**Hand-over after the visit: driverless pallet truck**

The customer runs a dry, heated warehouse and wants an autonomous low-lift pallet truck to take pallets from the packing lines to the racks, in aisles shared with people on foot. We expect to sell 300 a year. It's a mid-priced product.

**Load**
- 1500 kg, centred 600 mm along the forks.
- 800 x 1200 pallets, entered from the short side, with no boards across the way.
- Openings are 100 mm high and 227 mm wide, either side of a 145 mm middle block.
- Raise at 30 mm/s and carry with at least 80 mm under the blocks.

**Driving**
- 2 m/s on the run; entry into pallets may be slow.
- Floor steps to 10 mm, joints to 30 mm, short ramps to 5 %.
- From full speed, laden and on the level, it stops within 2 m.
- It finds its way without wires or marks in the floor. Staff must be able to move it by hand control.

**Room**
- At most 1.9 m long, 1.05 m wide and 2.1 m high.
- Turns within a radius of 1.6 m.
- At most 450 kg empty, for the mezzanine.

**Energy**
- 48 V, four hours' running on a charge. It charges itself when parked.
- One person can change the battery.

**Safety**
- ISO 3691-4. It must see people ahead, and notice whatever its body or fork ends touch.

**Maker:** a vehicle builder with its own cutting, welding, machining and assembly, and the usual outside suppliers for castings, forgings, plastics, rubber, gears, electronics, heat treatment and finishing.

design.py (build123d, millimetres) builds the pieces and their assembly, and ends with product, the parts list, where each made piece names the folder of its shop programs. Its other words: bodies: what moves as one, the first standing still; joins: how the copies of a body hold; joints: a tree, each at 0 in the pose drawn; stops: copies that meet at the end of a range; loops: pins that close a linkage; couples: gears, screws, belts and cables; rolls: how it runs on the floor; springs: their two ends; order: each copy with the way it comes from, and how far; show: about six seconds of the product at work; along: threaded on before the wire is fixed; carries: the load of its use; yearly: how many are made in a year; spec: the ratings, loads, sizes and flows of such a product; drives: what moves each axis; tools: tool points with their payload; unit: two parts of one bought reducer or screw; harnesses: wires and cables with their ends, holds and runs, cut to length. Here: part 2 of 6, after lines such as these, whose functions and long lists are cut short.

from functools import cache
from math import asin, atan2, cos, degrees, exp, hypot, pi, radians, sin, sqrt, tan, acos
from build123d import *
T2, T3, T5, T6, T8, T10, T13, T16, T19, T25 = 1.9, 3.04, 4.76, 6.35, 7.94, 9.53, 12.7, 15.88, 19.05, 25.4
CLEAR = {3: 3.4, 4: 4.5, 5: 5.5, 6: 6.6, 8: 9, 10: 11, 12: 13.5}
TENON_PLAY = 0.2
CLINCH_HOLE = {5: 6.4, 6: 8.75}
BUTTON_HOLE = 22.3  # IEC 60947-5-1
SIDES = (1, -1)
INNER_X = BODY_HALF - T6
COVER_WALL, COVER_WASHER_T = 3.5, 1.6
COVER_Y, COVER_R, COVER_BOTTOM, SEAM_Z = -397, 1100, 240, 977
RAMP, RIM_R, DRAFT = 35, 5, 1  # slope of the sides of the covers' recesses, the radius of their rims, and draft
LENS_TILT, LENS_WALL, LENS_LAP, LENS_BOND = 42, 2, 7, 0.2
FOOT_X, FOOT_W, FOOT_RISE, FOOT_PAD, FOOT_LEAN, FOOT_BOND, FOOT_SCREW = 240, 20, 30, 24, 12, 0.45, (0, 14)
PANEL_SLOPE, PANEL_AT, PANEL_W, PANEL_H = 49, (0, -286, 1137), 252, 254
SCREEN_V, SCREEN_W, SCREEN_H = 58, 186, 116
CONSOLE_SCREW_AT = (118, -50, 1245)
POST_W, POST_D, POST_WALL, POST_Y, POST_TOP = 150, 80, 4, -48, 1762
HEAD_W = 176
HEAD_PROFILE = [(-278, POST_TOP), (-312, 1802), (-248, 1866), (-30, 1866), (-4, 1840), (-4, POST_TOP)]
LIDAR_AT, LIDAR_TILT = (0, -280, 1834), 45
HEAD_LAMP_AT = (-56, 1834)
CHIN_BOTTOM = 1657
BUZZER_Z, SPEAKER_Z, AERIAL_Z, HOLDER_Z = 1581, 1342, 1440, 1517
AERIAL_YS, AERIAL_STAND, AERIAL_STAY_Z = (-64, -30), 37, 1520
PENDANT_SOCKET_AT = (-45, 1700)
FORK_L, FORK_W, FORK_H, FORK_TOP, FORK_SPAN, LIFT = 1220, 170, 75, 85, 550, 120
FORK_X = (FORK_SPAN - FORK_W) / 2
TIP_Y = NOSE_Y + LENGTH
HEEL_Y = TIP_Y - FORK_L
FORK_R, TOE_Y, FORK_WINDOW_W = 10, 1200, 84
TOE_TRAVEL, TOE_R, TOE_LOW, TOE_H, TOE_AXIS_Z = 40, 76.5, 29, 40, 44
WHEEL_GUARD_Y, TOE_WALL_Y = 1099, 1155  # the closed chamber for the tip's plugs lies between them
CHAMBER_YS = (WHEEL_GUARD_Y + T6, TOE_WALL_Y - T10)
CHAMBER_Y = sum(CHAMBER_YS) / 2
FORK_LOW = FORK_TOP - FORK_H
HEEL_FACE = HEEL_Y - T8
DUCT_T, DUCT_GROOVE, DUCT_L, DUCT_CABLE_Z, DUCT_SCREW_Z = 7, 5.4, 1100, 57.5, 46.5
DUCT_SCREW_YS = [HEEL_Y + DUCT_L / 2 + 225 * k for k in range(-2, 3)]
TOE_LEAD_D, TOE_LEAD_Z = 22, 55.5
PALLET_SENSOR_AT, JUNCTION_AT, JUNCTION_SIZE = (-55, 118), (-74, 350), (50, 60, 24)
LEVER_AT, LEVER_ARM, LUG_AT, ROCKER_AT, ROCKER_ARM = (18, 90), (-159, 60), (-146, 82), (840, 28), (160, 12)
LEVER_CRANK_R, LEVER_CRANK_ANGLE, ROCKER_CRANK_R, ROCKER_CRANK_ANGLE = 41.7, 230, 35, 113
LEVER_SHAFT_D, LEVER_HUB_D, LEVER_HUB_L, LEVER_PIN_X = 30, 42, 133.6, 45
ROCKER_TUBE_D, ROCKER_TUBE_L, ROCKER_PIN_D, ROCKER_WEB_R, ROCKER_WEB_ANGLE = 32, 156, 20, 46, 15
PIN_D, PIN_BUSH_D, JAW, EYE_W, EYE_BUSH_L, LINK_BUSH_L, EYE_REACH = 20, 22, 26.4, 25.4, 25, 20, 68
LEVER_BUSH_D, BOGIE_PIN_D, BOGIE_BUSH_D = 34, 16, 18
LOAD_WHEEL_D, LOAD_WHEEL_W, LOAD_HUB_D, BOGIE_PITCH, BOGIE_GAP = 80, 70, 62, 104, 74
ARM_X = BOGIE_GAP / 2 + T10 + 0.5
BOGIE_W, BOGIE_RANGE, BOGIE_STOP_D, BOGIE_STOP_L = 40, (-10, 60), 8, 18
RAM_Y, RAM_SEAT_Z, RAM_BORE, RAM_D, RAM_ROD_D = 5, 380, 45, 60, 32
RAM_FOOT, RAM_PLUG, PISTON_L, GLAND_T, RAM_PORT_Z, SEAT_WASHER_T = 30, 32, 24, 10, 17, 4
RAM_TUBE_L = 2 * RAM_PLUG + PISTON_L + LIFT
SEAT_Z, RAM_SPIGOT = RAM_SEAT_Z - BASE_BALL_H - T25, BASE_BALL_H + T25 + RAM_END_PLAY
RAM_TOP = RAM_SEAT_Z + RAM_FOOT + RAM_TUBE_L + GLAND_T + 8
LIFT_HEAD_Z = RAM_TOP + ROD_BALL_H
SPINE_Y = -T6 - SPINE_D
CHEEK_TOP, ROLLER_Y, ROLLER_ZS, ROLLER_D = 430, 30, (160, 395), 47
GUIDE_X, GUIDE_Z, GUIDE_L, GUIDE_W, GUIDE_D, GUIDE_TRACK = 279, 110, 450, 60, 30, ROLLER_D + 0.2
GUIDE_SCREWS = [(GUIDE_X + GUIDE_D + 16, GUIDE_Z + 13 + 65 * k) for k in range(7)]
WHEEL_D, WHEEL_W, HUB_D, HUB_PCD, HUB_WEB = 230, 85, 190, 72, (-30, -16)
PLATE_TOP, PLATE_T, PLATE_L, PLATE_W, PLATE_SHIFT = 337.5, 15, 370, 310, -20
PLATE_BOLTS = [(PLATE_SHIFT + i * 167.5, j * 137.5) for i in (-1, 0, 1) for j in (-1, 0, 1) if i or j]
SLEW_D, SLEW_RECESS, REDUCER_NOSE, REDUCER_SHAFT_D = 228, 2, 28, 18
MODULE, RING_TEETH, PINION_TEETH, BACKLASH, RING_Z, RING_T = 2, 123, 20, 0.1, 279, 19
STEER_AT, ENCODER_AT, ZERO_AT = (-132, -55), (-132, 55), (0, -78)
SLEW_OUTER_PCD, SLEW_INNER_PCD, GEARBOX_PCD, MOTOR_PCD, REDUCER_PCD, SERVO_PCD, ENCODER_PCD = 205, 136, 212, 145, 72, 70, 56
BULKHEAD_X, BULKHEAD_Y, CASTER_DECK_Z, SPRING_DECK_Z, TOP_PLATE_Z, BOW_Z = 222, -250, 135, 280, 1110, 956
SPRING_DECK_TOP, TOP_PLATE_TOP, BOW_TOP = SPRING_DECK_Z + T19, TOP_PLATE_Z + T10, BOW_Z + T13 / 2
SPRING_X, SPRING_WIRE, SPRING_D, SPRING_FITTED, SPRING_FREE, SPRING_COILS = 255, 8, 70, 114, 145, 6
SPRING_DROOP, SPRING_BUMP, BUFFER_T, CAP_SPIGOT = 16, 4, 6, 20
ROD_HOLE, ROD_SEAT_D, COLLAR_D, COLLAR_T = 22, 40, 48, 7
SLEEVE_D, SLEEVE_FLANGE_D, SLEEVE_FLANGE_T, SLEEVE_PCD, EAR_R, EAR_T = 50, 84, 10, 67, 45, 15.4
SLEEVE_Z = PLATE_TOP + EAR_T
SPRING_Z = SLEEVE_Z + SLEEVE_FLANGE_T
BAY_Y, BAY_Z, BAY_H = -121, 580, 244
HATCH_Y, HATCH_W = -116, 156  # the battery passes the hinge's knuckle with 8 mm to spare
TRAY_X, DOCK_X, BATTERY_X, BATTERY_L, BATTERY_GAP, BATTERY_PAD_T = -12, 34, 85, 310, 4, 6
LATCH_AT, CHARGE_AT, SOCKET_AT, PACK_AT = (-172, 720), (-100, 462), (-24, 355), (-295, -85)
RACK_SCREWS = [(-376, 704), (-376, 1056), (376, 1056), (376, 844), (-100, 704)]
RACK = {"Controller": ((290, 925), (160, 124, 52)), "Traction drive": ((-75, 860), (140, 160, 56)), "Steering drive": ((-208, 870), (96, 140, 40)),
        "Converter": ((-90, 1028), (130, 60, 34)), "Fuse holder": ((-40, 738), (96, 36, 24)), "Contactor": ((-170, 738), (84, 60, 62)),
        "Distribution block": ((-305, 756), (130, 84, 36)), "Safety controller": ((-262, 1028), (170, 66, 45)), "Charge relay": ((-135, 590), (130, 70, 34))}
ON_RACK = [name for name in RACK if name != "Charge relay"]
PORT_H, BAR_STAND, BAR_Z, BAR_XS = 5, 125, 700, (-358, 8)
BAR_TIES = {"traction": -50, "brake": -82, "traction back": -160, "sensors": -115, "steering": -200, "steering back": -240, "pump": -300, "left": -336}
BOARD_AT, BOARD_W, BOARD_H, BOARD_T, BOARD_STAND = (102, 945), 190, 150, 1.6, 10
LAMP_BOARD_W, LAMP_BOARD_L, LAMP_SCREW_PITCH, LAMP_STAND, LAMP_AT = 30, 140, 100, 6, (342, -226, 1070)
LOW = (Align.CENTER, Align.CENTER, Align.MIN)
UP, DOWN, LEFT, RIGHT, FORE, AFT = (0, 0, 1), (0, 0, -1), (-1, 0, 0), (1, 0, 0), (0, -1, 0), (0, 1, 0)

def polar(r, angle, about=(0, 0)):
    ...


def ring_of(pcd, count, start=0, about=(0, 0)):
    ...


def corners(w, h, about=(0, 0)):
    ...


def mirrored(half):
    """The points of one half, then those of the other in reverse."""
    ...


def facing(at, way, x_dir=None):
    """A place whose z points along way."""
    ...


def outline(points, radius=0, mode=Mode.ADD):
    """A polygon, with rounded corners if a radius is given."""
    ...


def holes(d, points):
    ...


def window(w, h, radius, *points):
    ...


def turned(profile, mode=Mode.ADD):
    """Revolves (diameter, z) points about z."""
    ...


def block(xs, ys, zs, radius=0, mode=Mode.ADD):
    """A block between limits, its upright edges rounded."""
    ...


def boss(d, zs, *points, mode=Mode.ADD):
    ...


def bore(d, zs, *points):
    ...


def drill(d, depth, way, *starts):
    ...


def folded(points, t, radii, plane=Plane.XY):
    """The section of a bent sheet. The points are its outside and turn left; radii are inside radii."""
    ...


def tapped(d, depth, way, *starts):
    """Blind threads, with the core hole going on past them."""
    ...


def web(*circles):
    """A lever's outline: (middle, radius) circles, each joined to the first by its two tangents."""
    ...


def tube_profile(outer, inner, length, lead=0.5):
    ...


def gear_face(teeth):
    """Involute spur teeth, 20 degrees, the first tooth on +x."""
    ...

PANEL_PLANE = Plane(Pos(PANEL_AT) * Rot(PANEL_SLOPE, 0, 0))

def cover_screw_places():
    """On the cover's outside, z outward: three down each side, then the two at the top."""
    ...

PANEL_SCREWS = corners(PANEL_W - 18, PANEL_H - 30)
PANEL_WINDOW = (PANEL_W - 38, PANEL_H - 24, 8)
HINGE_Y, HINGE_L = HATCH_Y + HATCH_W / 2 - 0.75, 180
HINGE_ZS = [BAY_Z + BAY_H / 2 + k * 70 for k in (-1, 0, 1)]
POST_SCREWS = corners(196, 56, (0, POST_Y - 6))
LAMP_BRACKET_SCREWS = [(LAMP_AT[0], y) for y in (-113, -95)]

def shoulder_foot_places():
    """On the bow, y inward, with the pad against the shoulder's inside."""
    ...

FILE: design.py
def make_cover_bow():
    """The rib behind the front cover's upper edge"""
    centre, r = (0, COVER_Y + COVER_R), COVER_R - COVER_WALL
    with BuildPart() as bow:
        with BuildSketch():
            with BuildLine():
                outer, inner = polar(r, -76, centre), polar(r - 26, -76.2, centre)
                Polyline(outer, (372, -296), (INNER_X, -216), (INNER_X, -176), (356, -280), inner)
                mirror(about=Plane.YZ)
                ThreePointArc(outer, (0, centre[1] - r), (-outer[0], outer[1]))
                ThreePointArc(inner, (0, centre[1] - r + 26), (-inner[0], inner[1]))
            make_face()
        extrude(amount=T13)
        bore(CLEAR[6], (0, T13), *[tuple((place * Pos(FOOT_SCREW)).position)[:2] for place in shoulder_foot_places()])
        for place in cover_screw_places()[6:]:
            plane = Plane(place)
            tapped(6, 13, tuple(-plane.z_dir), tuple(plane.offset(1 - COVER_WALL).origin - Vector(0, 0, BOW_Z - T13 / 2)))
    return bow.part


TAB_REACH, TAB_W, TAB_MITRE = 12, 20, 17


def make_cover_tab():
    """Its mitred end stands on the wall's edge"""
    with BuildPart() as tab:
        with BuildSketch(Plane.XZ):
            outline([(-TAB_REACH, 0), (TAB_REACH - T6 * tan(radians(TAB_MITRE)), 0), (TAB_REACH, T6), (-TAB_REACH, T6)])
        extrude(amount=TAB_W / 2, both=True)
        bore(6, (0, T6), (0, 0))
    return tab.part


def make_panel_frame():
    """Behind the console, standing on the bow: takes the control panel's screws"""
    seat = PANEL_PLANE.offset(-COVER_WALL)
    top, knee = seat.from_local_coords((0, PANEL_H / 2 + 1)), seat.from_local_coords((0, -PANEL_H / 2 - 17))
    with BuildPart() as frame:
        extrude(folded([(top.Y, top.Z), (knee.Y, knee.Z), (knee.Y, BOW_Z + T13 / 2)], T3, 4, Plane.YZ), PANEL_W / 2, both=True)
        with BuildSketch(seat):
            RectangleRounded(*PANEL_WINDOW)
            with Locations(*PANEL_SCREWS):
                Circle(CLINCH_HOLE[5] / 2)
        extrude(amount=-T3, mode=Mode.SUBTRACT)
    return frame.part


def make_guide_channel():
    """Milled track for two of the fork frame's rollers"""
    with BuildPart() as channel:
        block((-GUIDE_W / 2, GUIDE_W / 2), (0, GUIDE_D), (0, GUIDE_L))
        block((-GUIDE_TRACK / 2, GUIDE_TRACK / 2), (T6, GUIDE_D), (0, GUIDE_L), mode=Mode.SUBTRACT)
    return channel.part


def make_guide_foot():
    with BuildPart() as foot:
        block((GUIDE_X + GUIDE_D, GUIDE_X + GUIDE_D + 38), (GUIDE_Z, GUIDE_Z + GUIDE_L), (0, T8))
        bore(CLEAR[8], (0, T8), *GUIDE_SCREWS)
    return foot.part


# ---------------------------------------------------------------- Battery bay

TRAY_BACK_SCREWS = [(x, BAY_Z + 45) for x in (0, 22)]
TRAY_FLOOR_SCREWS = [(INNER_X - 22, BAY_Y + s * 45) for s in SIDES]


def make_battery_tray():
    front, floor = 2 * BAY_Y - SPINE_Y, BAY_Z - T3
    with BuildPart() as tray:
        extrude(folded([(front, BAY_Z + 25), (front, floor), (SPINE_Y, floor), (SPINE_Y, BAY_Z + 60)], T3, 4, Plane.YZ.offset(TRAY_X)), INNER_X - 1 - TRAY_X)
        drill(CLEAR[6], T3, FORE, *[(x, SPINE_Y, z) for x, z in TRAY_BACK_SCREWS])
        with Locations(*[(x, y, BAY_Z) for x, y in TRAY_FLOOR_SCREWS]):
            CounterSinkHole(CLEAR[4] / 2, 9.2 / 2, T3, 90)
        bore(CLEAR[6], (floor, BAY_Z), *DOCK_SCREWS)
    return tray.part


DOCK_SCREWS = [(DOCK_X + 25, BAY_Y + s * 45) for s in SIDES]


def make_tray_ledge():
    with BuildPart() as ledge:
        block((INNER_X - 36, INNER_X), (BAY_Y - 60, BAY_Y + 60), (0, T5))
        bore(4, (0, T5), *TRAY_FLOOR_SCREWS)
    return ledge.part


def make_hatch():
    with BuildPart() as hatch:
        with BuildSketch():
            with Locations((HATCH_Y, BAY_Z + BAY_H / 2)):
                RectangleRounded(HATCH_W - 3, BAY_H - 3, 2)
            holes(4, [(HINGE_Y - 13, z) for z in HINGE_ZS])
            holes(BUTTON_HOLE, [LATCH_AT])
        extrude(amount=T6)
    return hatch.part


def make_hatch_stop():
    with BuildPart() as stop:
        block((-12, 12), (-15, 15), (0, T5), 2)
    return stop.part


# ---------------------------------------------------------------- Post and head

POST_Z = TOP_PLATE_TOP + T13
SPEAKER_SLOTS = [SPEAKER_Z + group * 32 + k * 10 for group in (-1, 0, 1) for k in (-0.5, 0.5)]
SPEAKER_SLOT = (64, 5.5)
SPEAKER_SCREWS = [(s * 44, SPEAKER_Z) for s in SIDES]
HOLDER_SCREWS = [(POST_Y + s * 18, HOLDER_Z - 32) for s in SIDES]
STAY_Y = sum(AERIAL_YS) / 2
STAY_SCREWS = [(STAY_Y, AERIAL_STAY_Z - drop) for drop in (18, 54)]


def make_post():
    """Box section; its origin is on its axis, at floor level."""
    front, side = -POST_D / 2, POST_W / 2
    with BuildPart() as post:
        with BuildSketch(Plane.XY.offset(POST_Z)):
            RectangleRounded(POST_W, POST_D, 2 * POST_WALL)
            RectangleRounded(POST_W - 2 * POST_WALL, POST_D - 2 * POST_WALL, POST_WALL, mode=Mode.SUBTRACT)
        extrude(amount=POST_TOP - POST_Z)
        with BuildSketch(Plane.XZ.offset(-front)):
            with Locations(*[(0, z) for z in SPEAKER_SLOTS]):
                SlotOverall(*SPEAKER_SLOT)
        extrude(amount=-POST_WALL, mode=Mode.SUBTRACT)
        drill(22, POST_WALL, AFT, (0, front, BUZZER_Z))
        drill(CLEAR[4], POST_WALL, AFT, *[(x, front, z) for x, z in SPEAKER_SCREWS])
        drill(10, POST_WALL, LEFT, *[(side, y - POST_Y, AERIAL_Z) for y in AERIAL_YS])
        drill(4, POST_WALL, LEFT, *[(side, y - POST_Y, z) for y, z in STAY_SCREWS])
        drill(4, POST_WALL, RIGHT, *[(-side, y - POST_Y, z) for y, z in HOLDER_SCREWS])
        drill(16, POST_WALL, FORE, (PENDANT_SOCKET_AT[0], -front, PENDANT_SOCKET_AT[1]))
    return post.part


def make_post_foot():
    with BuildPart() as foot:
        with BuildSketch():
            outline(mirrored([(113, -T6 - 1), (113, -100)]), 6)
            window(120, 58, 14, (0, POST_Y - 1))
            holes(CLEAR[8], POST_SCREWS)
            window(30, 20, 6, *mirrored([CONSOLE_SCREW_AT[:2]]))
        extrude(amount=T13)
    return foot.part


HEAD_EAR_Y, HEAD_EAR_W, HEAD_EAR_H, HEAD_FLANGE_H = -155, 62, 78, 32
HEAD_SCREWS = corners(40, 25, (HEAD_EAR_Y, POST_TOP + 55))
CHIN_SCREWS, CHIN_WALL = [(s * 55, -155) for s in SIDES], 3
LIDAR_PLACE = Pos(LIDAR_AT) * Rot(LIDAR_TILT, 0, 0)
LIDAR_SCREWS, HEAD_FLOOR_HALF = corners(48, 36), HEAD_W / 2 - T2 - 0.3


def make_head_floor():
    with BuildPart() as floor:
        extrude(folded(mirrored([(-HEAD_FLOOR_HALF, POST_TOP + HEAD_EAR_H), (-HEAD_FLOOR_HALF, POST_TOP)]), T3, 4, Plane.XZ.offset(7)), 266)
        with BuildSketch(Plane.YZ):
            with Locations(*[(HEAD_EAR_Y + s * (HEAD_EAR_W / 2 + 100), POST_TOP + HEAD_FLANGE_H + 50) for s in SIDES]):
                RectangleRounded(200, 100, 6)
        extrude(amount=HEAD_W, both=True, mode=Mode.SUBTRACT)
        block((-55, 55), (POST_Y - 26, POST_Y + 26), (POST_TOP, POST_TOP + T3), 12, Mode.SUBTRACT)
        bore(CLEAR[4], (POST_TOP, POST_TOP + T3), *CHIN_SCREWS)
        drill(CLINCH_HOLE[5], HEAD_W, RIGHT, *[(-HEAD_W / 2, y, z) for y, z in HEAD_SCREWS])
    return floor.part


def make_head_hood():
    with BuildPart() as hood:
        extrude(folded(HEAD_PROFILE[::-1], T2, 3, Plane.YZ), HEAD_W / 2 - T2, both=True)
        with BuildSketch(Plane(LIDAR_PLACE)):
            Circle(13)
            with Locations(*LIDAR_SCREWS):
                Circle(CLEAR[3] / 2)
        extrude(amount=-T2, mode=Mode.SUBTRACT)
    return hood.part


def make_head_cheek():
    with BuildPart() as cheek:
        with BuildSketch() as side:
            outline(HEAD_PROFILE)
            fillet(side.vertices().filter_by(lambda v: v.Y > POST_TOP + 1), 3 + T2)
            holes(CLEAR[5], HEAD_SCREWS)
            holes(BUTTON_HOLE, [HEAD_LAMP_AT])
        extrude(amount=T2)
    return cheek.part


CHIN_FRONT = -196


def chin_form(wall):
    """The curved fairing between post and head as a solid, or with wall its hollow."""
    back, half, lean = POST_Y - 22 + wall, HEAD_W / 2 - 4 - wall, (POST_TOP - CHIN_BOTTOM) * tan(radians(DRAFT))
    with BuildPart() as form:
        with BuildSketch(Plane.YZ):
            with BuildLine():
                front = ThreePointArc((-205 + 2.6 * wall, POST_TOP), (-135 + 0.75 * wall, 1716 + 0.65 * wall), (-108 + 0.8 * wall, CHIN_BOTTOM + wall))
                Polyline(front @ 1, (back - lean, CHIN_BOTTOM + wall), (back, POST_TOP), front @ 0)
            make_face()
            outline([(CHIN_FRONT + wall + lean, CHIN_BOTTOM), (-220, CHIN_BOTTOM), (-220, POST_TOP), (CHIN_FRONT + wall, POST_TOP)], mode=Mode.SUBTRACT)
        extrude(amount=half, both=True)
        with BuildSketch(Plane.XZ):
            outline(mirrored([(half - lean, CHIN_BOTTOM), (half, POST_TOP)]))
        extrude(amount=220, mode=Mode.INTERSECT)
    return form.part


def make_chin():
    with BuildPart() as chin:
        add(chin_form(0))
        add(chin_form(CHIN_WALL), mode=Mode.SUBTRACT)
        with BuildSketch(Plane.XY.offset(POST_TOP)):
            with Locations(*CHIN_SCREWS):
                Circle(3.7)
        extrude(amount=-36, taper=-DRAFT / 2)
        add(chin_form(0), mode=Mode.INTERSECT)
        block((-POST_W / 2 - 0.5, POST_W / 2 + 0.5), (POST_Y - POST_D / 2 - 0.5, 0), (CHIN_BOTTOM, POST_TOP), 8, Mode.SUBTRACT)
        with Locations(*[facing((x, y, POST_TOP), DOWN) for x, y in CHIN_SCREWS]):
            Cone(3.2 / 2, 2.7 / 2, 23, align=LOW, mode=Mode.SUBTRACT)
    return chin.part


def make_aerial_stay():
    """Its notches keep both rods upright."""
    x = POST_W / 2
    with BuildPart() as stay:
        extrude(folded([(x + AERIAL_STAND + 3, AERIAL_STAY_Z), (x, AERIAL_STAY_Z), (x, AERIAL_Z + 12)], T2, 2, Plane.XZ.offset(-STAY_Y)), 29, both=True)
        for y in AERIAL_YS:
            block((x + AERIAL_STAND - 5, x + AERIAL_STAND + 10), (y - 4.5, y + 4.5), (AERIAL_STAY_Z - T2, AERIAL_STAY_Z), 3, Mode.SUBTRACT)
        drill(CLEAR[4], T2, RIGHT, *[(x, y, z) for y, z in STAY_SCREWS])
    return stay.part


def make_pendant_holder():
    x = -POST_W / 2
    with BuildPart() as holder:
        extrude(folded([(x, HOLDER_Z - 44), (x, HOLDER_Z), (x - 88, HOLDER_Z)], T3, 4, Plane.XZ.offset(-POST_Y)), 32, both=True)
        block((x - 76, x - 17), (POST_Y - 19, POST_Y + 19), (HOLDER_Z - T3, HOLDER_Z), 8, Mode.SUBTRACT)
        block((x - 88, x - 76), (POST_Y - 4, POST_Y + 4), (HOLDER_Z - T3, HOLDER_Z), mode=Mode.SUBTRACT)  # lets the cord out
        drill(CLEAR[4], T3, LEFT, *[(x, y, z) for y, z in HOLDER_SCREWS])
    return holder.part


# ---------------------------------------------------------------- Panels, brackets and boards

KEY_PITCH, KEY_ROW, STOP_ROW = 36, -40, -92
STEEL_KEYS = [(k * KEY_PITCH, KEY_ROW) for k in (-1.5, 1.5, 2.5)] + [(-48, STOP_ROW)]
SELECTORS = [(k * KEY_PITCH, KEY_ROW) for k in (-2.5, -0.5, 0.5)]
START_KEY, PANEL_STOP = (48, STOP_ROW), (0, STOP_ROW)
SCREEN_BODY = (SCREEN_W - 14, SCREEN_H - 14, 30)
SCREEN_SCREWS = [(s * 55, 0) for s in SIDES]


def make_control_panel():
    with BuildPart() as panel:
        with BuildSketch():
            RectangleRounded(PANEL_W, PANEL_H, 14)
            window(SCREEN_BODY[0] + 1, SCREEN_BODY[1] + 1, 2, (0, SCREEN_V))
            holes(BUTTON_HOLE, [*STEEL_KEYS, *SELECTORS, START_KEY, PANEL_STOP])
            holes(CLEAR[5], PANEL_SCREWS)
        extrude(amount=T3)
    return panel.part


def make_screen_clamp():
    back = -SCREEN_BODY[2] - T2
    with BuildPart() as clamp:
        extrude(folded(mirrored([(-SCREEN_W / 2, -T3), (-SCREEN_W / 2, back)]), T2, 2, Plane.XZ), 12, both=True)
        bore(CLEAR[4], (back, back + T2), *SCREEN_SCREWS)
    return clamp.part


def unit_holes(name):
    w, h, _ = RACK[name][1]
    return corners(w - 12, h - 12) if h > 70 else [(s * (w / 2 - 6), 0) for s in SIDES]


def unit_screws(*names):
    return [(x + RACK[name][0][0], z + RACK[name][0][1]) for name in names for x, z in unit_holes(name)]


BOARD_HOLES = [*corners(BOARD_W - 12, BOARD_H - 12), (0, BOARD_H / 2 - 6), (0, 6 - BOARD_H / 2), (BOARD_W / 2 - 6, 0), (6 - BOARD_W / 2, 0)]
BOARD_SCREWS = [(x + BOARD_AT[0], z + BOARD_AT[1]) for x, z in BOARD_HOLES]


def make_controller_plate():
    with BuildPart() as plate:
        with BuildSketch():
            outline([(-390, 690), (20, 690), (20, 830), (390, 830), (390, 1070), (-390, 1070)], 8)
            holes(CLEAR[6], RACK_SCREWS)
            holes(4, unit_screws(*ON_RACK))
            holes(3, BOARD_SCREWS)
            holes(CLINCH_HOLE[6], BAR_SCREWS)
        extrude(amount=T5)
    return plate.part


BAR_SCREWS = [(x, BAR_Z) for x in BAR_XS]


def make_cable_bar():
    """Takes the pull of the cables that hang down to the drive unit and the pump"""
    with BuildPart() as bar:
        block((BAR_XS[0] - 10, BAR_XS[1] + 10), (BAR_Z - 10, BAR_Z + 10), (0, T3), 4)
        with BuildSketch():
            with Locations(*[(x + s * 6, BAR_Z) for x in BAR_TIES.values() for s in SIDES]):
                SlotOverall(11, 4, rotation=90)
        extrude(amount=T3, mode=Mode.SUBTRACT)
        bore(CLEAR[6], (0, T3), *BAR_SCREWS)
    return bar.part


def make_interface_board():
    with BuildPart() as board:
        with BuildSketch():
            Rectangle(BOARD_W, BOARD_H)
            holes(3.2, BOARD_HOLES)
        extrude(amount=BOARD_T)
    return board.part


LAMP_HOLES = [(0, s * LAMP_SCREW_PITCH / 2) for s in SIDES]
LAMP_PLACE = Pos(0, *LAMP_AT[1:]) * Rot(90 - LENS_TILT, 0, 0)


def make_lamp_board():
    with BuildPart() as board:
        with BuildSketch():
            Rectangle(LAMP_BOARD_W, LAMP_BOARD_L)
            holes(3.2, LAMP_HOLES)
        extrude(amount=BOARD_T)
    return board.part


def make_lamp_bracket():
    seat, top = Plane(LAMP_PLACE).offset(-LAMP_STAND), TOP_PLATE_TOP + T3
    knee, toe = seat.origin + seat.y_dir * ((top - seat.origin.Z) / seat.y_dir.Z), seat.from_local_coords((0, -60))
    with BuildPart() as bracket:
        extrude(folded([(-86, top), (knee.Y, knee.Z), (toe.Y, toe.Z)], T3, 4, Plane.YZ), LAMP_BOARD_W / 2, both=True)
        bore(CLEAR[4], (TOP_PLATE_TOP, top), *[(0, y) for _, y in LAMP_BRACKET_SCREWS])
        with BuildSketch(seat):
            with Locations(*LAMP_HOLES):
                Circle(3 / 2)
        extrude(amount=-T3, mode=Mode.SUBTRACT)
    return bracket.part


# ---------------------------------------------------------------- Fork frame

def fork_section():
    return folded(mirrored([(FORK_W / 2, FORK_LOW), (FORK_W / 2, FORK_TOP)]), T6, FORK_R, Plane.XZ.offset(-TOE_Y))


@cache
def make_right_fork():
    """A pressed channel about its own middle; the wiring panel goes on its -x side."""
    bogie_y, half = ROCKER_AT[0] + ROCKER_ARM[0], FORK_W / 2
    with BuildPart() as fork:
        extrude(fork_section(), TOE_Y - HEEL_Y)
        block((-FORK_WINDOW_W / 2, FORK_WINDOW_W / 2), (bogie_y - 98, TIP_Y), (FORK_TOP - T6, FORK_TOP), 12, Mode.SUBTRACT)  # the toe plate fills it beyond the wheels
        block((-28, 28), (ROCKER_AT[0] - 60, ROCKER_AT[0] + 36), (FORK_TOP - T6, FORK_TOP), 10, Mode.SUBTRACT)
        with BuildSketch(Plane.YZ):
            outline([(TOE_Y - 110, FORK_LOW), (TOE_Y, FORK_LOW), (TOE_Y, FORK_LOW + 20)])
            with Locations(ROCKER_AT):
                Circle(ROCKER_PIN_D / 2)
        extrude(amount=half, both=True, mode=Mode.SUBTRACT)
        drill(TOE_LEAD_D, T6, RIGHT, (-half, CHAMBER_Y, TOE_LEAD_Z))  # way for the tip leads
        drill(4, T6, RIGHT, *[(-half, y, DUCT_SCREW_Z) for y in DUCT_SCREW_YS])
    return fork.part


def make_left_fork():
    with BuildPart() as fork:
        mirror(make_right_fork(), Plane.YZ)
    return fork.part


# Depth from the fork's side, and height: one groove holds the rocker pin's head, the other the leads
DUCT_SECTION = [(0, 11), (DUCT_T, 11), (DUCT_T, 67), (0, 67), (0, 63), (DUCT_GROOVE, 63), (DUCT_GROOVE, 52), (0, 52), (0, 41), (3.3, 41), (3.3, 15), (0, 15)]


def make_wiring_panel():
    with BuildPart() as panel:
        with BuildSketch(Plane.XZ):
            outline(DUCT_SECTION)
        extrude(amount=DUCT_L / 2, both=True)
        with Locations(*[facing((DUCT_T, y - HEEL_Y - DUCT_L / 2, DUCT_SCREW_Z), RIGHT) for y in DUCT_SCREW_YS]):
            CounterSinkHole(CLEAR[4] / 2, 9 / 2, DUCT_T, 90)
    return panel.part


TOE_PLATE_Z, TOE_CENTRE_Y, TOE_LID_Z = FORK_TOP - T13, TIP_Y - TOE_R, TOE_LOW + TOE_H - T2
TOE_LEG = TOE_CENTRE_Y - TOE_WALL_Y - TOE_TRAVEL


def make_toe_plate():
    """Its tongue is let into the fork's top and lies on toe wall and wheel guard: 3.7 kN on the very tip, as under a pallet's edge, gives 80 MPa and 0.4 mm."""
    tongue, half = FORK_WINDOW_W / 2 - TENON_PLAY, sqrt(TOE_R ** 2 - (TOE_Y + TOE_TRAVEL - TOE_CENTRE_Y) ** 2)
    with BuildPart() as toe:
        with BuildSketch():
            with BuildLine():
                ThreePointArc((half, TOE_Y), (0, TIP_Y - TOE_TRAVEL), (-half, TOE_Y))
                Polyline(*mirrored([(half, TOE_Y), (tongue, TOE_Y), (tongue, WHEEL_GUARD_Y)]))
            make_face()
        extrude(amount=T13)
    return toe.part


# Inside the tip, with x away from the wiring panel
TOE_GUIDE_X, TOE_GUIDE_D, TOE_GUIDE_L, TOE_BUSH_L, TOE_FLANGE = 60, 12, 120, 60, 2
TOE_GUIDES, TOE_LASER = mirrored([(TOE_GUIDE_X, TOE_AXIS_Z)]), (0, TOE_AXIS_Z)
TOE_SPRING_L = TOE_GUIDE_L - TOE_BUSH_L
TOE_BAR_Y = TOE_WALL_Y + TOE_FLANGE + TOE_SPRING_L
VANE_X, VANE_ZS, VANE_GAP, VANE_SLOT_W, TOE_RIB_X, TOE_SWITCH_Z, TIP_SENSOR_L = 40, (39, 47, 63), 2, 7, 22, 58, 36
TOE_SWITCH_NOSE = VANE_X - T3 / 2 - VANE_GAP - TOE_RIB_X
TOE_FLOOR_SCREWS = mirrored([(22, TOE_WALL_Y - T10 / 2)])
TOE_BUSH_D, TOE_BUSH_BORE = 18, TOE_GUIDE_D + 0.1
TOE_BUSH = [(0, 0), (22, 0), (22, TOE_FLANGE), (TOE_BUSH_D + 0.05, TOE_FLANGE), (TOE_BUSH_D + 0.05, 11), (TOE_BUSH_D - 0.03, 12), (TOE_BUSH_D - 0.03, TOE_BUSH_L - 0.5),
            (TOE_BUSH_D - 1, TOE_BUSH_L), (0, TOE_BUSH_L)]  # pressed into the toe wall; its tail is set in the wheel guard with retaining compound


def make_toe_bush():
    with BuildPart() as bush:
        turned(TOE_BUSH)
        bore(TOE_BUSH_BORE, (0, TOE_BUSH_L))
    return bush.part


def toe_partition(low):
    """A plate across the fork under the toe plate, with seats for the bushes and a way for the vane."""
    half = FORK_W / 2 - T6 - 0.1
    with BuildSketch() as face:
        outline(mirrored([(half, low), (half, FORK_TOP - T6)]))
        fillet(face.vertices().group_by(Axis.Y)[-1], FORK_R + 1)
        outline(mirrored([(FORK_WINDOW_W / 2, TOE_PLATE_Z), (FORK_WINDOW_W / 2, FORK_TOP)]), mode=Mode.SUBTRACT)
        holes(TOE_BUSH_D, TOE_GUIDES)
        window(VANE_SLOT_W, VANE_ZS[2] - VANE_ZS[0] + 4, 2, (VANE_X, (VANE_ZS[0] + VANE_ZS[2]) / 2))
    return face.sketch


def make_toe_wall():
    with BuildPart() as wall:
        extrude(toe_partition(TOE_LOW), T10 / 2, both=True)
        bore(12, (-T10 / 2, T10 / 2), TOE_LASER)
        tapped(5, 10, AFT, *[(x, TOE_LOW, 0) for x, _ in TOE_FLOOR_SCREWS])
    return wall.part


def make_wheel_guard():
    """Keeps what the front wheel picks up off the tip's leads"""
    with BuildPart() as guard:
        extrude(toe_partition(FORK_LOW + 10), T6 / 2, both=True)
    return guard.part


def make_toe_rib():
    """Carries the tip switch"""
    with BuildPart() as rib:
        block(CHAMBER_YS, (TOE_LOW, TOE_PLATE_Z), (0, T6))
        bore(12, (0, T6), (CHAMBER_Y, TOE_SWITCH_Z))
    return rib.part


def make_toe_floor():
    """Closes the chamber from below"""
    half = FORK_W / 2 - T6 - 1
    with BuildPart() as floor:
        block((-half, half), (CHAMBER_YS[0] + 0.5, TOE_WALL_Y + 1), (0, T3), 5)
        bore(CLEAR[5], (0, T3), *TOE_FLOOR_SCREWS)
    return floor.part


def toe_plan(r):
    with BuildSketch() as plan:
        with BuildLine():
            ThreePointArc((r, 0), (0, r), (-r, 0))
            Polyline((-r, 0), (-r, -TOE_LEG), (r, -TOE_LEG), (r, 0))
        make_face()
    return plan.sketch


def make_toe_bumper():
    """The sprung band round a fork tip, about the middle of its curve."""
    with BuildPart() as band:
        with BuildSketch():
            add(toe_plan(TOE_R))
            add(toe_plan(TOE_R - T3), mode=Mode.SUBTRACT)
        extrude(amount=TOE_H / 2, both=True)
        drill(12, FORK_W, AFT, (0, 0, TOE_AXIS_Z - TOE_LOW - TOE_H / 2))  # the distance laser looks through here
    return band.part


def make_toe_lid():
    with BuildPart() as lid:
        extrude(toe_plan(TOE_R - T3 - TENON_PLAY), T2)
    return lid.part


def make_toe_bar():
    half = sqrt((TOE_R - T3 - TENON_PLAY) ** 2 - (TOE_BAR_Y + T10 - TOE_CENTRE_Y) ** 2)
    with BuildPart() as bar:
        with BuildSketch():
            outline(mirrored([(half, TOE_LOW), (half, TOE_LID_Z)]))
            holes(10, TOE_GUIDES)
            holes(14, [TOE_LASER])
        extrude(amount=T10)
    return bar.part


def make_toe_vane():
    """The switch sees its flag only while the bumper stands out: pushed in, jammed or torn off, the tip reads as touched"""
    (low, arm, top), back, front = VANE_ZS, CHAMBER_Y - 8, CHAMBER_Y + 4
    with BuildPart() as vane:
        with BuildSketch():
            outline([(back, low), (TOE_BAR_Y, low), (TOE_BAR_Y, top), (TOE_BAR_Y - 40, arm), (front, arm), (front, top), (back, top)])
        extrude(amount=T3 / 2, both=True)
    return vane.part


HEEL_TOP = LIFT_HEAD_Z + T25
CHEEK_X = FORK_X - FORK_W / 2


def make_heel_plate():
    with BuildPart() as heel:
        with BuildSketch():
            outline(mirrored([(FORK_SPAN / 2, FORK_LOW), (FORK_SPAN / 2, CHEEK_TOP + 10), (CHEEK_X + T16 + 12, HEEL_TOP + 8)]))
            window(44, 2 * (FORK_H - T6), 6, *mirrored([(FORK_X, FORK_LOW)]))
            holes(13, mirrored([(CHEEK_X - 4, DUCT_CABLE_Z)]))
            holes(12, [PALLET_SENSOR_AT])
            holes(4, JUNCTION_SCREWS)
        extrude(amount=T8)
    return heel.part


CHEEK_HOLES = [(ROLLER_Y, 200), (ROLLER_Y, 350)]  # hold it down for boring
CHEEK_BOSS_R, CHEEK_BLEND_R = 28.5, 40  # the boss runs out smoothly into the edge that the load stretches


def cheek_outline(top):
    with BuildSketch() as cheek:
        outline([(26, FORK_LOW), (HEEL_FACE, FORK_LOW), (HEEL_FACE, top), (3, top), (3, LEVER_AT[1] - 20)])
        with Locations(LEVER_AT):
            Circle(CHEEK_BOSS_R)
        fillet(cheek.vertices().sort_by_distance((*LEVER_AT, 0))[:2], CHEEK_BLEND_R)
        holes(LEVER_BUSH_D, [LEVER_AT])
        holes(CLEAR[6], CHEEK_HOLES)
    return cheek.sketch


def make_outer_cheek():
    with BuildPart() as cheek:
        extrude(cheek_outline(CHEEK_TOP), T16)
        bore(16, (0, T16), *[(ROLLER_Y, z) for z in ROLLER_ZS])
    return cheek.part


def make_inner_cheek():
    with BuildPart() as cheek:
        extrude(cheek_outline(HEEL_TOP), T16)
    return cheek.part


def make_heel_rib():
    """Ties the forks' roots together against a side knock at their tips"""
    with BuildPart() as rib:
        with BuildSketch():
            outline(mirrored([(CHEEK_X, HEEL_FACE), (CHEEK_X, 18), (CHEEK_X - 25, 5)]))
        extrude(amount=T16)
    return rib.part


def make_lift_head():
    with BuildPart() as head:
        with BuildSketch():
            outline(mirrored([(CHEEK_X, HEEL_FACE), (CHEEK_X, 12), (36, 12), (36, -12), (20, -26)]))
            holes(18, [(0, RAM_Y)])
        extrude(amount=T25)
    return head.part


# ---------------------------------------------------------------- Lift linkage

LEVER_CRANK, ROCKER_CRANK = polar(LEVER_CRANK_R, LEVER_CRANK_ANGLE), polar(ROCKER_CRANK_R, ROCKER_CRANK_ANGLE)
ARM_PIN, CRANK_PIN = Vector(0, *LEVER_AT) + Vector(0, *LEVER_ARM), Vector(0, *LEVER_AT) + Vector(0, *LEVER_CRANK)
ROD_PIN, BOGIE_PIN = Vector(0, *ROCKER_AT) + Vector(0, *ROCKER_CRANK), Vector(0, *ROCKER_AT) + Vector(0, *ROCKER_ARM)
LUG_PIN = Vector(0, *LUG_AT)
BOGIE_STOP = polar((BOGIE_W + BOGIE_STOP_D) / 2 / cos(radians(BOGIE_RANGE[1] - BOGIE_RANGE[0]) / 2), 90 + sum(BOGIE_RANGE) / 2, ROCKER_ARM)  # keeps the bogie from turning over
LINK_L, ROD_L = (ARM_PIN - LUG_PIN).length, (ROD_PIN - CRANK_PIN).length - 2 * EYE_REACH
ROD_D, ROD_WALL, ROD_THREAD = 30, 8, 36  # buckles at 113 kN, four times its load
LEVER_BUSH = [(32, -2), (42, -2), (42, 0), (LEVER_BUSH_D + 0.04, 0), (LEVER_BUSH_D + 0.04, 13), (33, 14), (31, 14), (30.06, 13.5), (30.06, -1)]
LEVER_HUB_BORE, ROCKER_BORE, ROCKER_SEAT_D, ROCKER_SEAT_L = LEVER_SHAFT_D + 0.2, 21, 23, 26
LEVER_HUB = tube_profile(LEVER_HUB_D, LEVER_HUB_BORE, LEVER_HUB_L)
ROCKER_END = [(ROCKER_TUBE_D, 0.5), (ROCKER_TUBE_D - 1, 0), (ROCKER_SEAT_D + 1, 0), (ROCKER_SEAT_D, 0.5), (ROCKER_SEAT_D, ROCKER_SEAT_L), (ROCKER_BORE, ROCKER_SEAT_L)]
ROCKER_TUBE = [*ROCKER_END, *[(d, ROCKER_TUBE_L - z) for d, z in reversed(ROCKER_END)]]
ROCKER_PIN = [(0, -3), (24, -3), (25, -2.5), (25, 0), (ROCKER_PIN_D - 0.05, 0), (ROCKER_PIN_D - 0.05, FORK_W - 1), (ROCKER_PIN_D - 2, FORK_W), (0, FORK_W)]
JOINT_GRIP, BOGIE_GRIP = JAW + 2 * T10 + 0.8, 2 * (ARM_X + T10) + 0.8  # room for plate, weld and coat


def pin_profile(size, grip):
    """A headed pin; its end is stepped down and grooved for a DIN 6799 clip."""
    d, head, tip = size - 0.05, size + 5, min(size - 1.05, 18)
    return [(0, -3), (head - 1, -3), (head, -2.5), (head, 0), (d, 0), (d, grip - 1), (d - 1, grip), (12, grip), (12, grip + 1.35), (tip, grip + 1.35), (tip, grip + 3.5), (tip - 2, grip + 4.5), (0, grip + 4.5)]


def make_lever_shaft():
    with BuildPart() as shaft:
        boss(LEVER_SHAFT_D, (-FORK_SPAN / 2, FORK_SPAN / 2))
        drill(8, LEVER_SHAFT_D, FORE, *[(0, LEVER_SHAFT_D / 2, s * (FORK_X - LEVER_PIN_X)) for s in SIDES])
    return shaft.part


def make_lever_bush():
    with BuildPart() as bush:
        turned(LEVER_BUSH)
    return bush.part


def make_lever_hub():
    with BuildPart() as hub:
        turned(LEVER_HUB)
        drill(8, LEVER_HUB_D, FORE, (0, LEVER_HUB_D / 2, LEVER_HUB_L / 2 - LEVER_PIN_X))
    return hub.part

def make_lever_plate():
    with BuildPart() as lever:
        with BuildSketch():
            web(((0, 0), 31), (LEVER_ARM, 19), (LEVER_CRANK, 19))
            holes(LEVER_HUB_D + 0.2, [(0, 0)])
            holes(PIN_D, [LEVER_ARM, LEVER_CRANK])
        extrude(amount=T10)
    return lever.part


def make_lift_link():
    with BuildPart() as link:
        with BuildSketch():
            web(((0, 0), 19), ((LINK_L, 0), 19))
            holes(PIN_BUSH_D, [(0, 0), (LINK_L, 0)])
        extrude(amount=T25)
    return link.part


def make_joint_pin():
    with BuildPart() as pin:
        turned(pin_profile(PIN_D, JOINT_GRIP))
    return pin.part


def make_bogie_pin():
    with BuildPart() as pin:
        turned(pin_profile(BOGIE_PIN_D, BOGIE_GRIP))
    return pin.part


def make_rocker_pin():
    with BuildPart() as pin:
        turned(ROCKER_PIN)
    return pin.part


def make_push_rod():
    with BuildPart() as rod:
        boss(ROD_D, (0, ROD_L))
        bore(ROD_D - 2 * ROD_WALL, (0, ROD_L))
        bore(16, (0, ROD_THREAD))
        bore(16, (ROD_L - ROD_THREAD, ROD_L))
    return rod.part


EYE_THREAD = (50, EYE_REACH + 26)
ROD_EYE = [(0, -16), (19, -16), (30, -10.5), (36, -3.5), (36, 3.5), (30, 11), (26, 15), (18, 20), (18, 45), (13, 45), (13, EYE_THREAD[0]),
           (16, EYE_THREAD[0]), (16, EYE_THREAD[1] - 1.5), (13, EYE_THREAD[1]), (0, EYE_THREAD[1])]


def make_rod_eye():
    with BuildPart() as eye:
        turned(ROD_EYE)
        block((-EYE_W / 2, EYE_W / 2), (-20, 20), (-20, 100), mode=Mode.INTERSECT)
        drill(PIN_BUSH_D, EYE_W, RIGHT, (-EYE_W / 2, 0, 0))
    return eye.part


def make_rocker_tube():
    with BuildPart() as tube:
        turned(ROCKER_TUBE)
    return tube.part


def make_rocker_arm():
    with BuildPart() as arm:
        with BuildSketch():
            web(((30, 8), 27), ((0, 0), 21.5), (ROCKER_ARM, 17))
            web(((ROCKER_ARM[0] - 14, ROCKER_ARM[1]), 16), (BOGIE_STOP, 10))
            holes(ROCKER_TUBE_D + 0.2, [(0, 0)])
            holes(BOGIE_PIN_D, [ROCKER_ARM])
            holes(BOGIE_STOP_D, [BOGIE_STOP])
        extrude(amount=T10)
    return arm.part


def make_rocker_ear():
    with BuildPart() as ear:
        with BuildSketch():
            web(((0, 0), 21.5), (ROCKER_CRANK, 18.5))
            holes(ROCKER_TUBE_D + 0.2, [(0, 0)])
            holes(PIN_D, [ROCKER_CRANK])
        extrude(amount=T10)
    return ear.part


def make_rocker_web():
    """Backs the tube between the arms against the rod's 27 kN."""
    with BuildPart() as rib:
        with BuildSketch():
            outline(mirrored([(ARM_X - 0.1, ROCKER_TUBE_D / 2), (ARM_X - 0.1, ROCKER_WEB_R)]))
            with Locations(*mirrored([((JAW + T10) / 2, ROCKER_TUBE_D / 2)])):
                Rectangle(T10 + 1, 16, mode=Mode.SUBTRACT)
        extrude(amount=T10)
    return rib.part


def make_bogie_plate():
    with BuildPart() as plate:
        with BuildSketch():
            SlotCenterToCenter(BOGIE_PITCH, BOGIE_W)
            holes(BOGIE_BUSH_D, [(0, 0)])
        extrude(amount=T10)
        with Locations(*[(s * BOGIE_PITCH / 2, 0, T10) for s in SIDES]):
            CounterSinkHole(10.5 / 2, 22.4 / 2, T10, 90)
    return plate.part


BEARING_SEAT, AXLE_SEAT_D = LOAD_WHEEL_W / 2 - 14, 20.01  # 6204-2RS: 20 x 47 x 14
WHEEL_SHIM = (28, 20.1, 1.8)  # DIN 988, between each inner ring and its bogie plate: takes the wheel's side load
LOAD_AXLE = [(d, s * z) for s in (-1, 1) for d, z in [(0, BOGIE_GAP / 2), (19, BOGIE_GAP / 2), (AXLE_SEAT_D, BOGIE_GAP / 2 - 1), (AXLE_SEAT_D, BEARING_SEAT), (25, BEARING_SEAT)][::-s]]
LOAD_HUB = [(d, s * z) for s in (-1, 1) for d, z in [(41, BEARING_SEAT), (46.99, BEARING_SEAT), (46.99, LOAD_WHEEL_W / 2 - 0.5), (48, LOAD_WHEEL_W / 2), (LOAD_HUB_D, LOAD_WHEEL_W / 2)][::-s]]


def make_load_axle():
    with BuildPart() as axle:
        turned(LOAD_AXLE)
        tapped(10, 19, UP, (0, 0, -BOGIE_GAP / 2))
        tapped(10, 19, DOWN, (0, 0, BOGIE_GAP / 2))
    return axle.part


def make_load_hub():
    with BuildPart() as hub:
        turned(LOAD_HUB)
    return hub.part


def tyre_profile(hub_d, d, w, edge):
    return [(hub_d, -w / 2), (d - 2 * edge, -w / 2), (d, edge - w / 2), (d, w / 2 - edge), (d - 2 * edge, w / 2), (hub_d, w / 2)]


def make_load_tyre():
    with BuildPart() as tyre:
        turned(tyre_profile(LOAD_HUB_D, LOAD_WHEEL_D, LOAD_WHEEL_W, 2))
    return tyre.part


# ---------------------------------------------------------------- Lift cylinder

RAM_THREAD, RAM_THREAD_L, O_RING_AT = 50, 17, 26.5  # M50 x 1.5
PISTON_RECESS = 1.5  # an O-ring under the rod's shoulder shuts the way along the thread
PLUG = [(47.5, 0), (47.5, 3), (RAM_THREAD, 3), (RAM_THREAD, 15), (47.5, 16.2), (RAM_BORE - 0.08, 16.2), (RAM_BORE - 0.08, O_RING_AT - 1.4), (41.8, O_RING_AT - 1.4),
        (41.8, O_RING_AT + 1.4), (RAM_BORE - 0.08, O_RING_AT + 1.4), (RAM_BORE - 0.08, RAM_PLUG - 1), (RAM_BORE - 1.2, RAM_PLUG)]
MOUTH = [(RAM_D, 0.5), (RAM_D - 1, 0), (RAM_THREAD, 0), (RAM_THREAD, RAM_THREAD_L), (50.6, RAM_THREAD_L), (50.6, 20), (46.4, 20), (RAM_BORE, 22)]
RAM_TUBE = [*MOUTH, *[(d, RAM_TUBE_L - z) for d, z in reversed(MOUTH)]]
RAM_LOW = -RAM_FOOT - RAM_SPIGOT
RAM_BASE = [(0, RAM_LOW), (18.9, RAM_LOW), (19.9, RAM_LOW + 1), (19.9, -RAM_FOOT), (RAM_D - 1, -RAM_FOOT), (RAM_D, 0.5 - RAM_FOOT), (RAM_D, 0), *PLUG, (34, RAM_PLUG), (34, RAM_PLUG - 2), (0, RAM_PLUG - 2)]
RAM_GLAND = [(38, -GLAND_T), (RAM_D - 2, -GLAND_T), (RAM_D, 1 - GLAND_T), (RAM_D, 0), *PLUG, (RAM_ROD_D + 1, RAM_PLUG), (RAM_ROD_D, RAM_PLUG - 1), (RAM_ROD_D, 4 - GLAND_T), (38, 4 - GLAND_T)]
PISTON = [(20, 0), (RAM_BORE - 1.2, 0), (RAM_BORE - 0.1, 1), (RAM_BORE - 0.1, 5), (37, 5), (37, 11.4), (RAM_BORE - 0.1, 11.4), (RAM_BORE - 0.1, PISTON_L - 1), (RAM_BORE - 1.2, PISTON_L),
          (25, PISTON_L), (25, PISTON_L - PISTON_RECESS), (20, PISTON_L - PISTON_RECESS)]
RAM_ROD_L = RAM_TOP - RAM_SEAT_Z - RAM_FOOT - RAM_PLUG - PISTON_L
RAM_ROD = [(0, -22), (17, -22), (20, -20.5), (20, -5), (16.4, -5), (16.4, 0), (RAM_ROD_D - 1.5, 0), (RAM_ROD_D - 0.06, 2), (RAM_ROD_D - 0.06, RAM_ROD_L - 3), (RAM_ROD_D - 2, RAM_ROD_L), (0, RAM_ROD_L)]
PORT_D, PORT_PITCH = 13.16, 1.337  # G1/4


def make_cylinder_tube():
    with BuildPart() as tube:
        turned(RAM_TUBE)
        drill(2, 10, AFT, (0, -RAM_D / 2, RAM_TUBE_L - RAM_PLUG - 2))  # breather
    return tube.part


def make_cylinder_base():
    z = RAM_PORT_Z - RAM_FOOT
    with BuildPart() as base:
        turned(RAM_BASE)
        tapped(10, 20, UP, (0, 0, RAM_LOW))
        drill(20, 2, AFT, (0, -RAM_D / 2, z))
        drill(PORT_D, 14, AFT, (0, -RAM_D / 2, z))
        drill(11.8, 24, AFT, (0, -RAM_D / 2, z))
        drill(5, RAM_PLUG - z, DOWN, (0, -10, RAM_PLUG))
    return base.part


def make_cylinder_gland():
    with BuildPart() as gland:
        turned(RAM_GLAND)
        bore(4, (-GLAND_T, 5 - GLAND_T), *ring_of(49, 2))  # for a pin spanner
    return gland.part


def make_piston():
    with BuildPart() as piston:
        turned(PISTON)
    return piston.part


def make_piston_rod():
    with BuildPart() as rod:
        turned(RAM_ROD)
        tapped(12, 22, DOWN, (0, 0, RAM_ROD_L))
    return rod.part


# ---------------------------------------------------------------- Drive unit and its suspension

GEARBOX_SCREWS = [polar(GEARBOX_PCD / 2, s * a) for s in SIDES for a in (50, 100, 150)]
SLEW_OUTER_SCREWS, SLEW_INNER_SCREWS, MOTOR_SCREWS = ring_of(SLEW_OUTER_PCD, 6), ring_of(SLEW_INNER_PCD, 8, 22.5), ring_of(MOTOR_PCD, 4, 45)
REDUCER_SCREWS, ENCODER_SCREWS = ring_of(REDUCER_PCD, 4, 0, STEER_AT), ring_of(ENCODER_PCD, 3, 60, ENCODER_AT)


def drive_plate_blank():
    with BuildPart() as plate:
        with BuildSketch():
            with Locations((PLATE_SHIFT, 0)):
                RectangleRounded(PLATE_L, PLATE_W, 8)
            holes(110, [(0, 0)])  # pilot of the 130 mm servo flange
            holes(50, [STEER_AT])
            holes(30, [ENCODER_AT])
            holes(12, [*PLATE_BOLTS, ZERO_AT])
            holes(CLEAR[10], SLEW_OUTER_SCREWS)
            holes(8, MOTOR_SCREWS)
            holes(5, REDUCER_SCREWS)
            holes(4, ENCODER_SCREWS)
        extrude(amount=PLATE_T)
    return plate.part


def make_drive_plate():
    with BuildPart() as plate:
        add(drive_plate_blank())
        bore(SLEW_D, (0, SLEW_RECESS))  # centres the slewing bearing on the motor's pilot
    return plate.part


CLAMP_HOLES, SLEEVE_SCREWS, EAR_FACE_D = corners(170, 275, (PLATE_SHIFT, 0)), ring_of(SLEEVE_PCD, 6, 30), 2 * EAR_R + 2


def drive_carrier_blank():
    with BuildPart() as carrier:
        with BuildSketch():
            with Locations((PLATE_SHIFT, 0)):
                RectangleRounded(PLATE_L, PLATE_W, 12)
            web(((0, 0), 140), *[((s * SPRING_X, 0), EAR_R) for s in SIDES])
            window(290, 236, 30, (PLATE_SHIFT, 0))
            holes(88, [STEER_AT, ENCODER_AT])
            holes(CLEAR[12], PLATE_BOLTS)
            holes(CLEAR[6], CLAMP_HOLES)  # hold it down for boring
            holes(SLEEVE_D, mirrored([(SPRING_X, 0)]))
            holes(CLEAR[8], mirrored([(SPRING_X + x, y) for x, y in SLEEVE_SCREWS]))
        extrude(amount=T16)
    return carrier.part


def make_drive_carrier():
    """The sprung frame that the drive plate hangs under; both ears are bored and faced in one set-up"""
    with BuildPart() as carrier:
        add(drive_carrier_blank())
        bore(EAR_FACE_D, (EAR_T, T16), *mirrored([(SPRING_X, 0)]))
    return carrier.part


RING_D, PINION_D, PINION_FACE, PINION_L = MODULE * (RING_TEETH + 2), MODULE * (PINION_TEETH + 2), 20, 30
PINION_HUB_D, PINION_KEY, PINION_KEY_TOP, PINION_SCREW_Z = 32, 6, 11.8, 25  # DIN 6885 key, 6 x 6
RING_PILOT_D, RING_BORE = 109.95, 90  # in the slewing bearing, and round the gearbox's pilot
RING_BLANK = [(91, 0), (RING_D, 0), (RING_D, RING_T), (RING_PILOT_D, RING_T), (RING_PILOT_D, RING_T + 3.5), (109, RING_T + 4), (RING_BORE, RING_T + 4), (RING_BORE, 0.5)]


def pinion_blank(shaft_d, face, length):
    return [(shaft_d + 1, 0), (PINION_D, 0), (PINION_D, face), (PINION_HUB_D, face), (PINION_HUB_D, length - 0.5), (PINION_HUB_D - 1, length), (shaft_d + 1, length), (shaft_d, length - 0.5), (shaft_d, 0.5)]


def make_ring_gear():
    with BuildPart() as gear:
        turned(RING_BLANK)
        extrude(gear_face(RING_TEETH), RING_T + 4, mode=Mode.INTERSECT)
        with Locations(*[facing((x, y, 0), DOWN) for x, y in SLEW_INNER_SCREWS]):
            CounterBoreHole(CLEAR[8] / 2, 15 / 2, 9, RING_T)
        bore(8, (0, RING_T), *GEARBOX_SCREWS)
    return gear.part


def make_steering_pinion():
    with BuildPart() as pinion:
        turned(pinion_blank(REDUCER_SHAFT_D, PINION_FACE, PINION_L))
        extrude(gear_face(PINION_TEETH), PINION_L, mode=Mode.INTERSECT)
        block((0, PINION_KEY_TOP), (-PINION_KEY / 2, PINION_KEY / 2), (0, PINION_L), mode=Mode.SUBTRACT)
        drill(5, 10, RIGHT, (-PINION_HUB_D / 2, 0, PINION_SCREW_Z))
    return pinion.part


ENCODER_FACE, ENCODER_PINION_L = 10, 26


def make_encoder_pinion():
    with BuildPart() as pinion:
        turned(pinion_blank(10, ENCODER_FACE, ENCODER_PINION_L))
        extrude(gear_face(PINION_TEETH), PINION_L, mode=Mode.INTERSECT)
        drill(5, 13, RIGHT, (-PINION_HUB_D / 2, 0, ENCODER_FACE + 8))
    return pinion.part


WHEEL_HUB = [(51, HUB_WEB[0]), (160, HUB_WEB[0]), (170, -WHEEL_W / 2), (HUB_D, -WHEEL_W / 2), (HUB_D, WHEEL_W / 2), (170, WHEEL_W / 2), (164, HUB_WEB[1] + 4), (156, HUB_WEB[1]),
             (51, HUB_WEB[1]), (50, HUB_WEB[1] - 0.5), (50, HUB_WEB[0] + 0.5)]


def make_wheel_hub():
    with BuildPart() as hub:
        turned(WHEEL_HUB)
        bore(CLEAR[10], HUB_WEB, *ring_of(HUB_PCD, 6))
    return hub.part


def make_drive_tyre():
    with BuildPart() as tyre:
        turned(tyre_profile(HUB_D, WHEEL_D, WHEEL_W, 4))
    return tyre.part


GUIDE_ROD_D, GUIDE_ROD_L = 29.9, round(SPRING_Z + SPRING_FITTED - SPRING_DECK_TOP, 2)
ROD_SPIGOT = ROD_HOLE - 0.02
ROD_ROOT_R = 2.5  # the fillet on the collar, where the rod bends most; the lower bush is sunk by as much
ROD_CONE = [(d, (d - ROD_SEAT_D) / 2) for d in (ROD_SPIGOT, COLLAR_D)]
GUIDE_ROD = [(0, -48), (17, -48), (20, -46.5), (20, -22), (16.4, -22), (16.4, -17), (ROD_SPIGOT, -17), *ROD_CONE, (COLLAR_D, COLLAR_T), (GUIDE_ROD_D, COLLAR_T),
             (GUIDE_ROD_D, GUIDE_ROD_L - 2), (28.5, GUIDE_ROD_L),
             (16.4, GUIDE_ROD_L), (16.4, GUIDE_ROD_L + 5), (20, GUIDE_ROD_L + 5), (20, GUIDE_ROD_L + 37.5), (17, GUIDE_ROD_L + 39), (0, GUIDE_ROD_L + 39)]
SLEEVE_LOW, SLEEVE_HIGH = round(SPRING_DECK_TOP + COLLAR_T + SPRING_DROOP - SLEEVE_Z, 2), SLEEVE_FLANGE_T + SPRING_FITTED - CAP_SPIGOT - BUFFER_T - SPRING_BUMP
LOW_BUSH_Z = SLEEVE_LOW + ROD_ROOT_R
SLEEVE_SPIGOT = SLEEVE_D - 0.4  # it floats; its screws are drawn tight with the unit hoisted 60 mm on the rods, which set the distance
GUIDE_SLEEVE = [(35, SLEEVE_LOW), (SLEEVE_SPIGOT - 1, SLEEVE_LOW), (SLEEVE_SPIGOT, SLEEVE_LOW + 0.5), (SLEEVE_SPIGOT, 0), (SLEEVE_FLANGE_D, 0),
                (SLEEVE_FLANGE_D, SLEEVE_FLANGE_T), (SLEEVE_D, SLEEVE_FLANGE_T), (SLEEVE_D, SLEEVE_HIGH - 1), (48, SLEEVE_HIGH),
                (35, SLEEVE_HIGH), (34, SLEEVE_HIGH - 0.5), (34, SLEEVE_HIGH - 30), (32, SLEEVE_HIGH - 30), (32, LOW_BUSH_Z + 30), (34, LOW_BUSH_Z + 30), (34, SLEEVE_LOW + 0.5)]
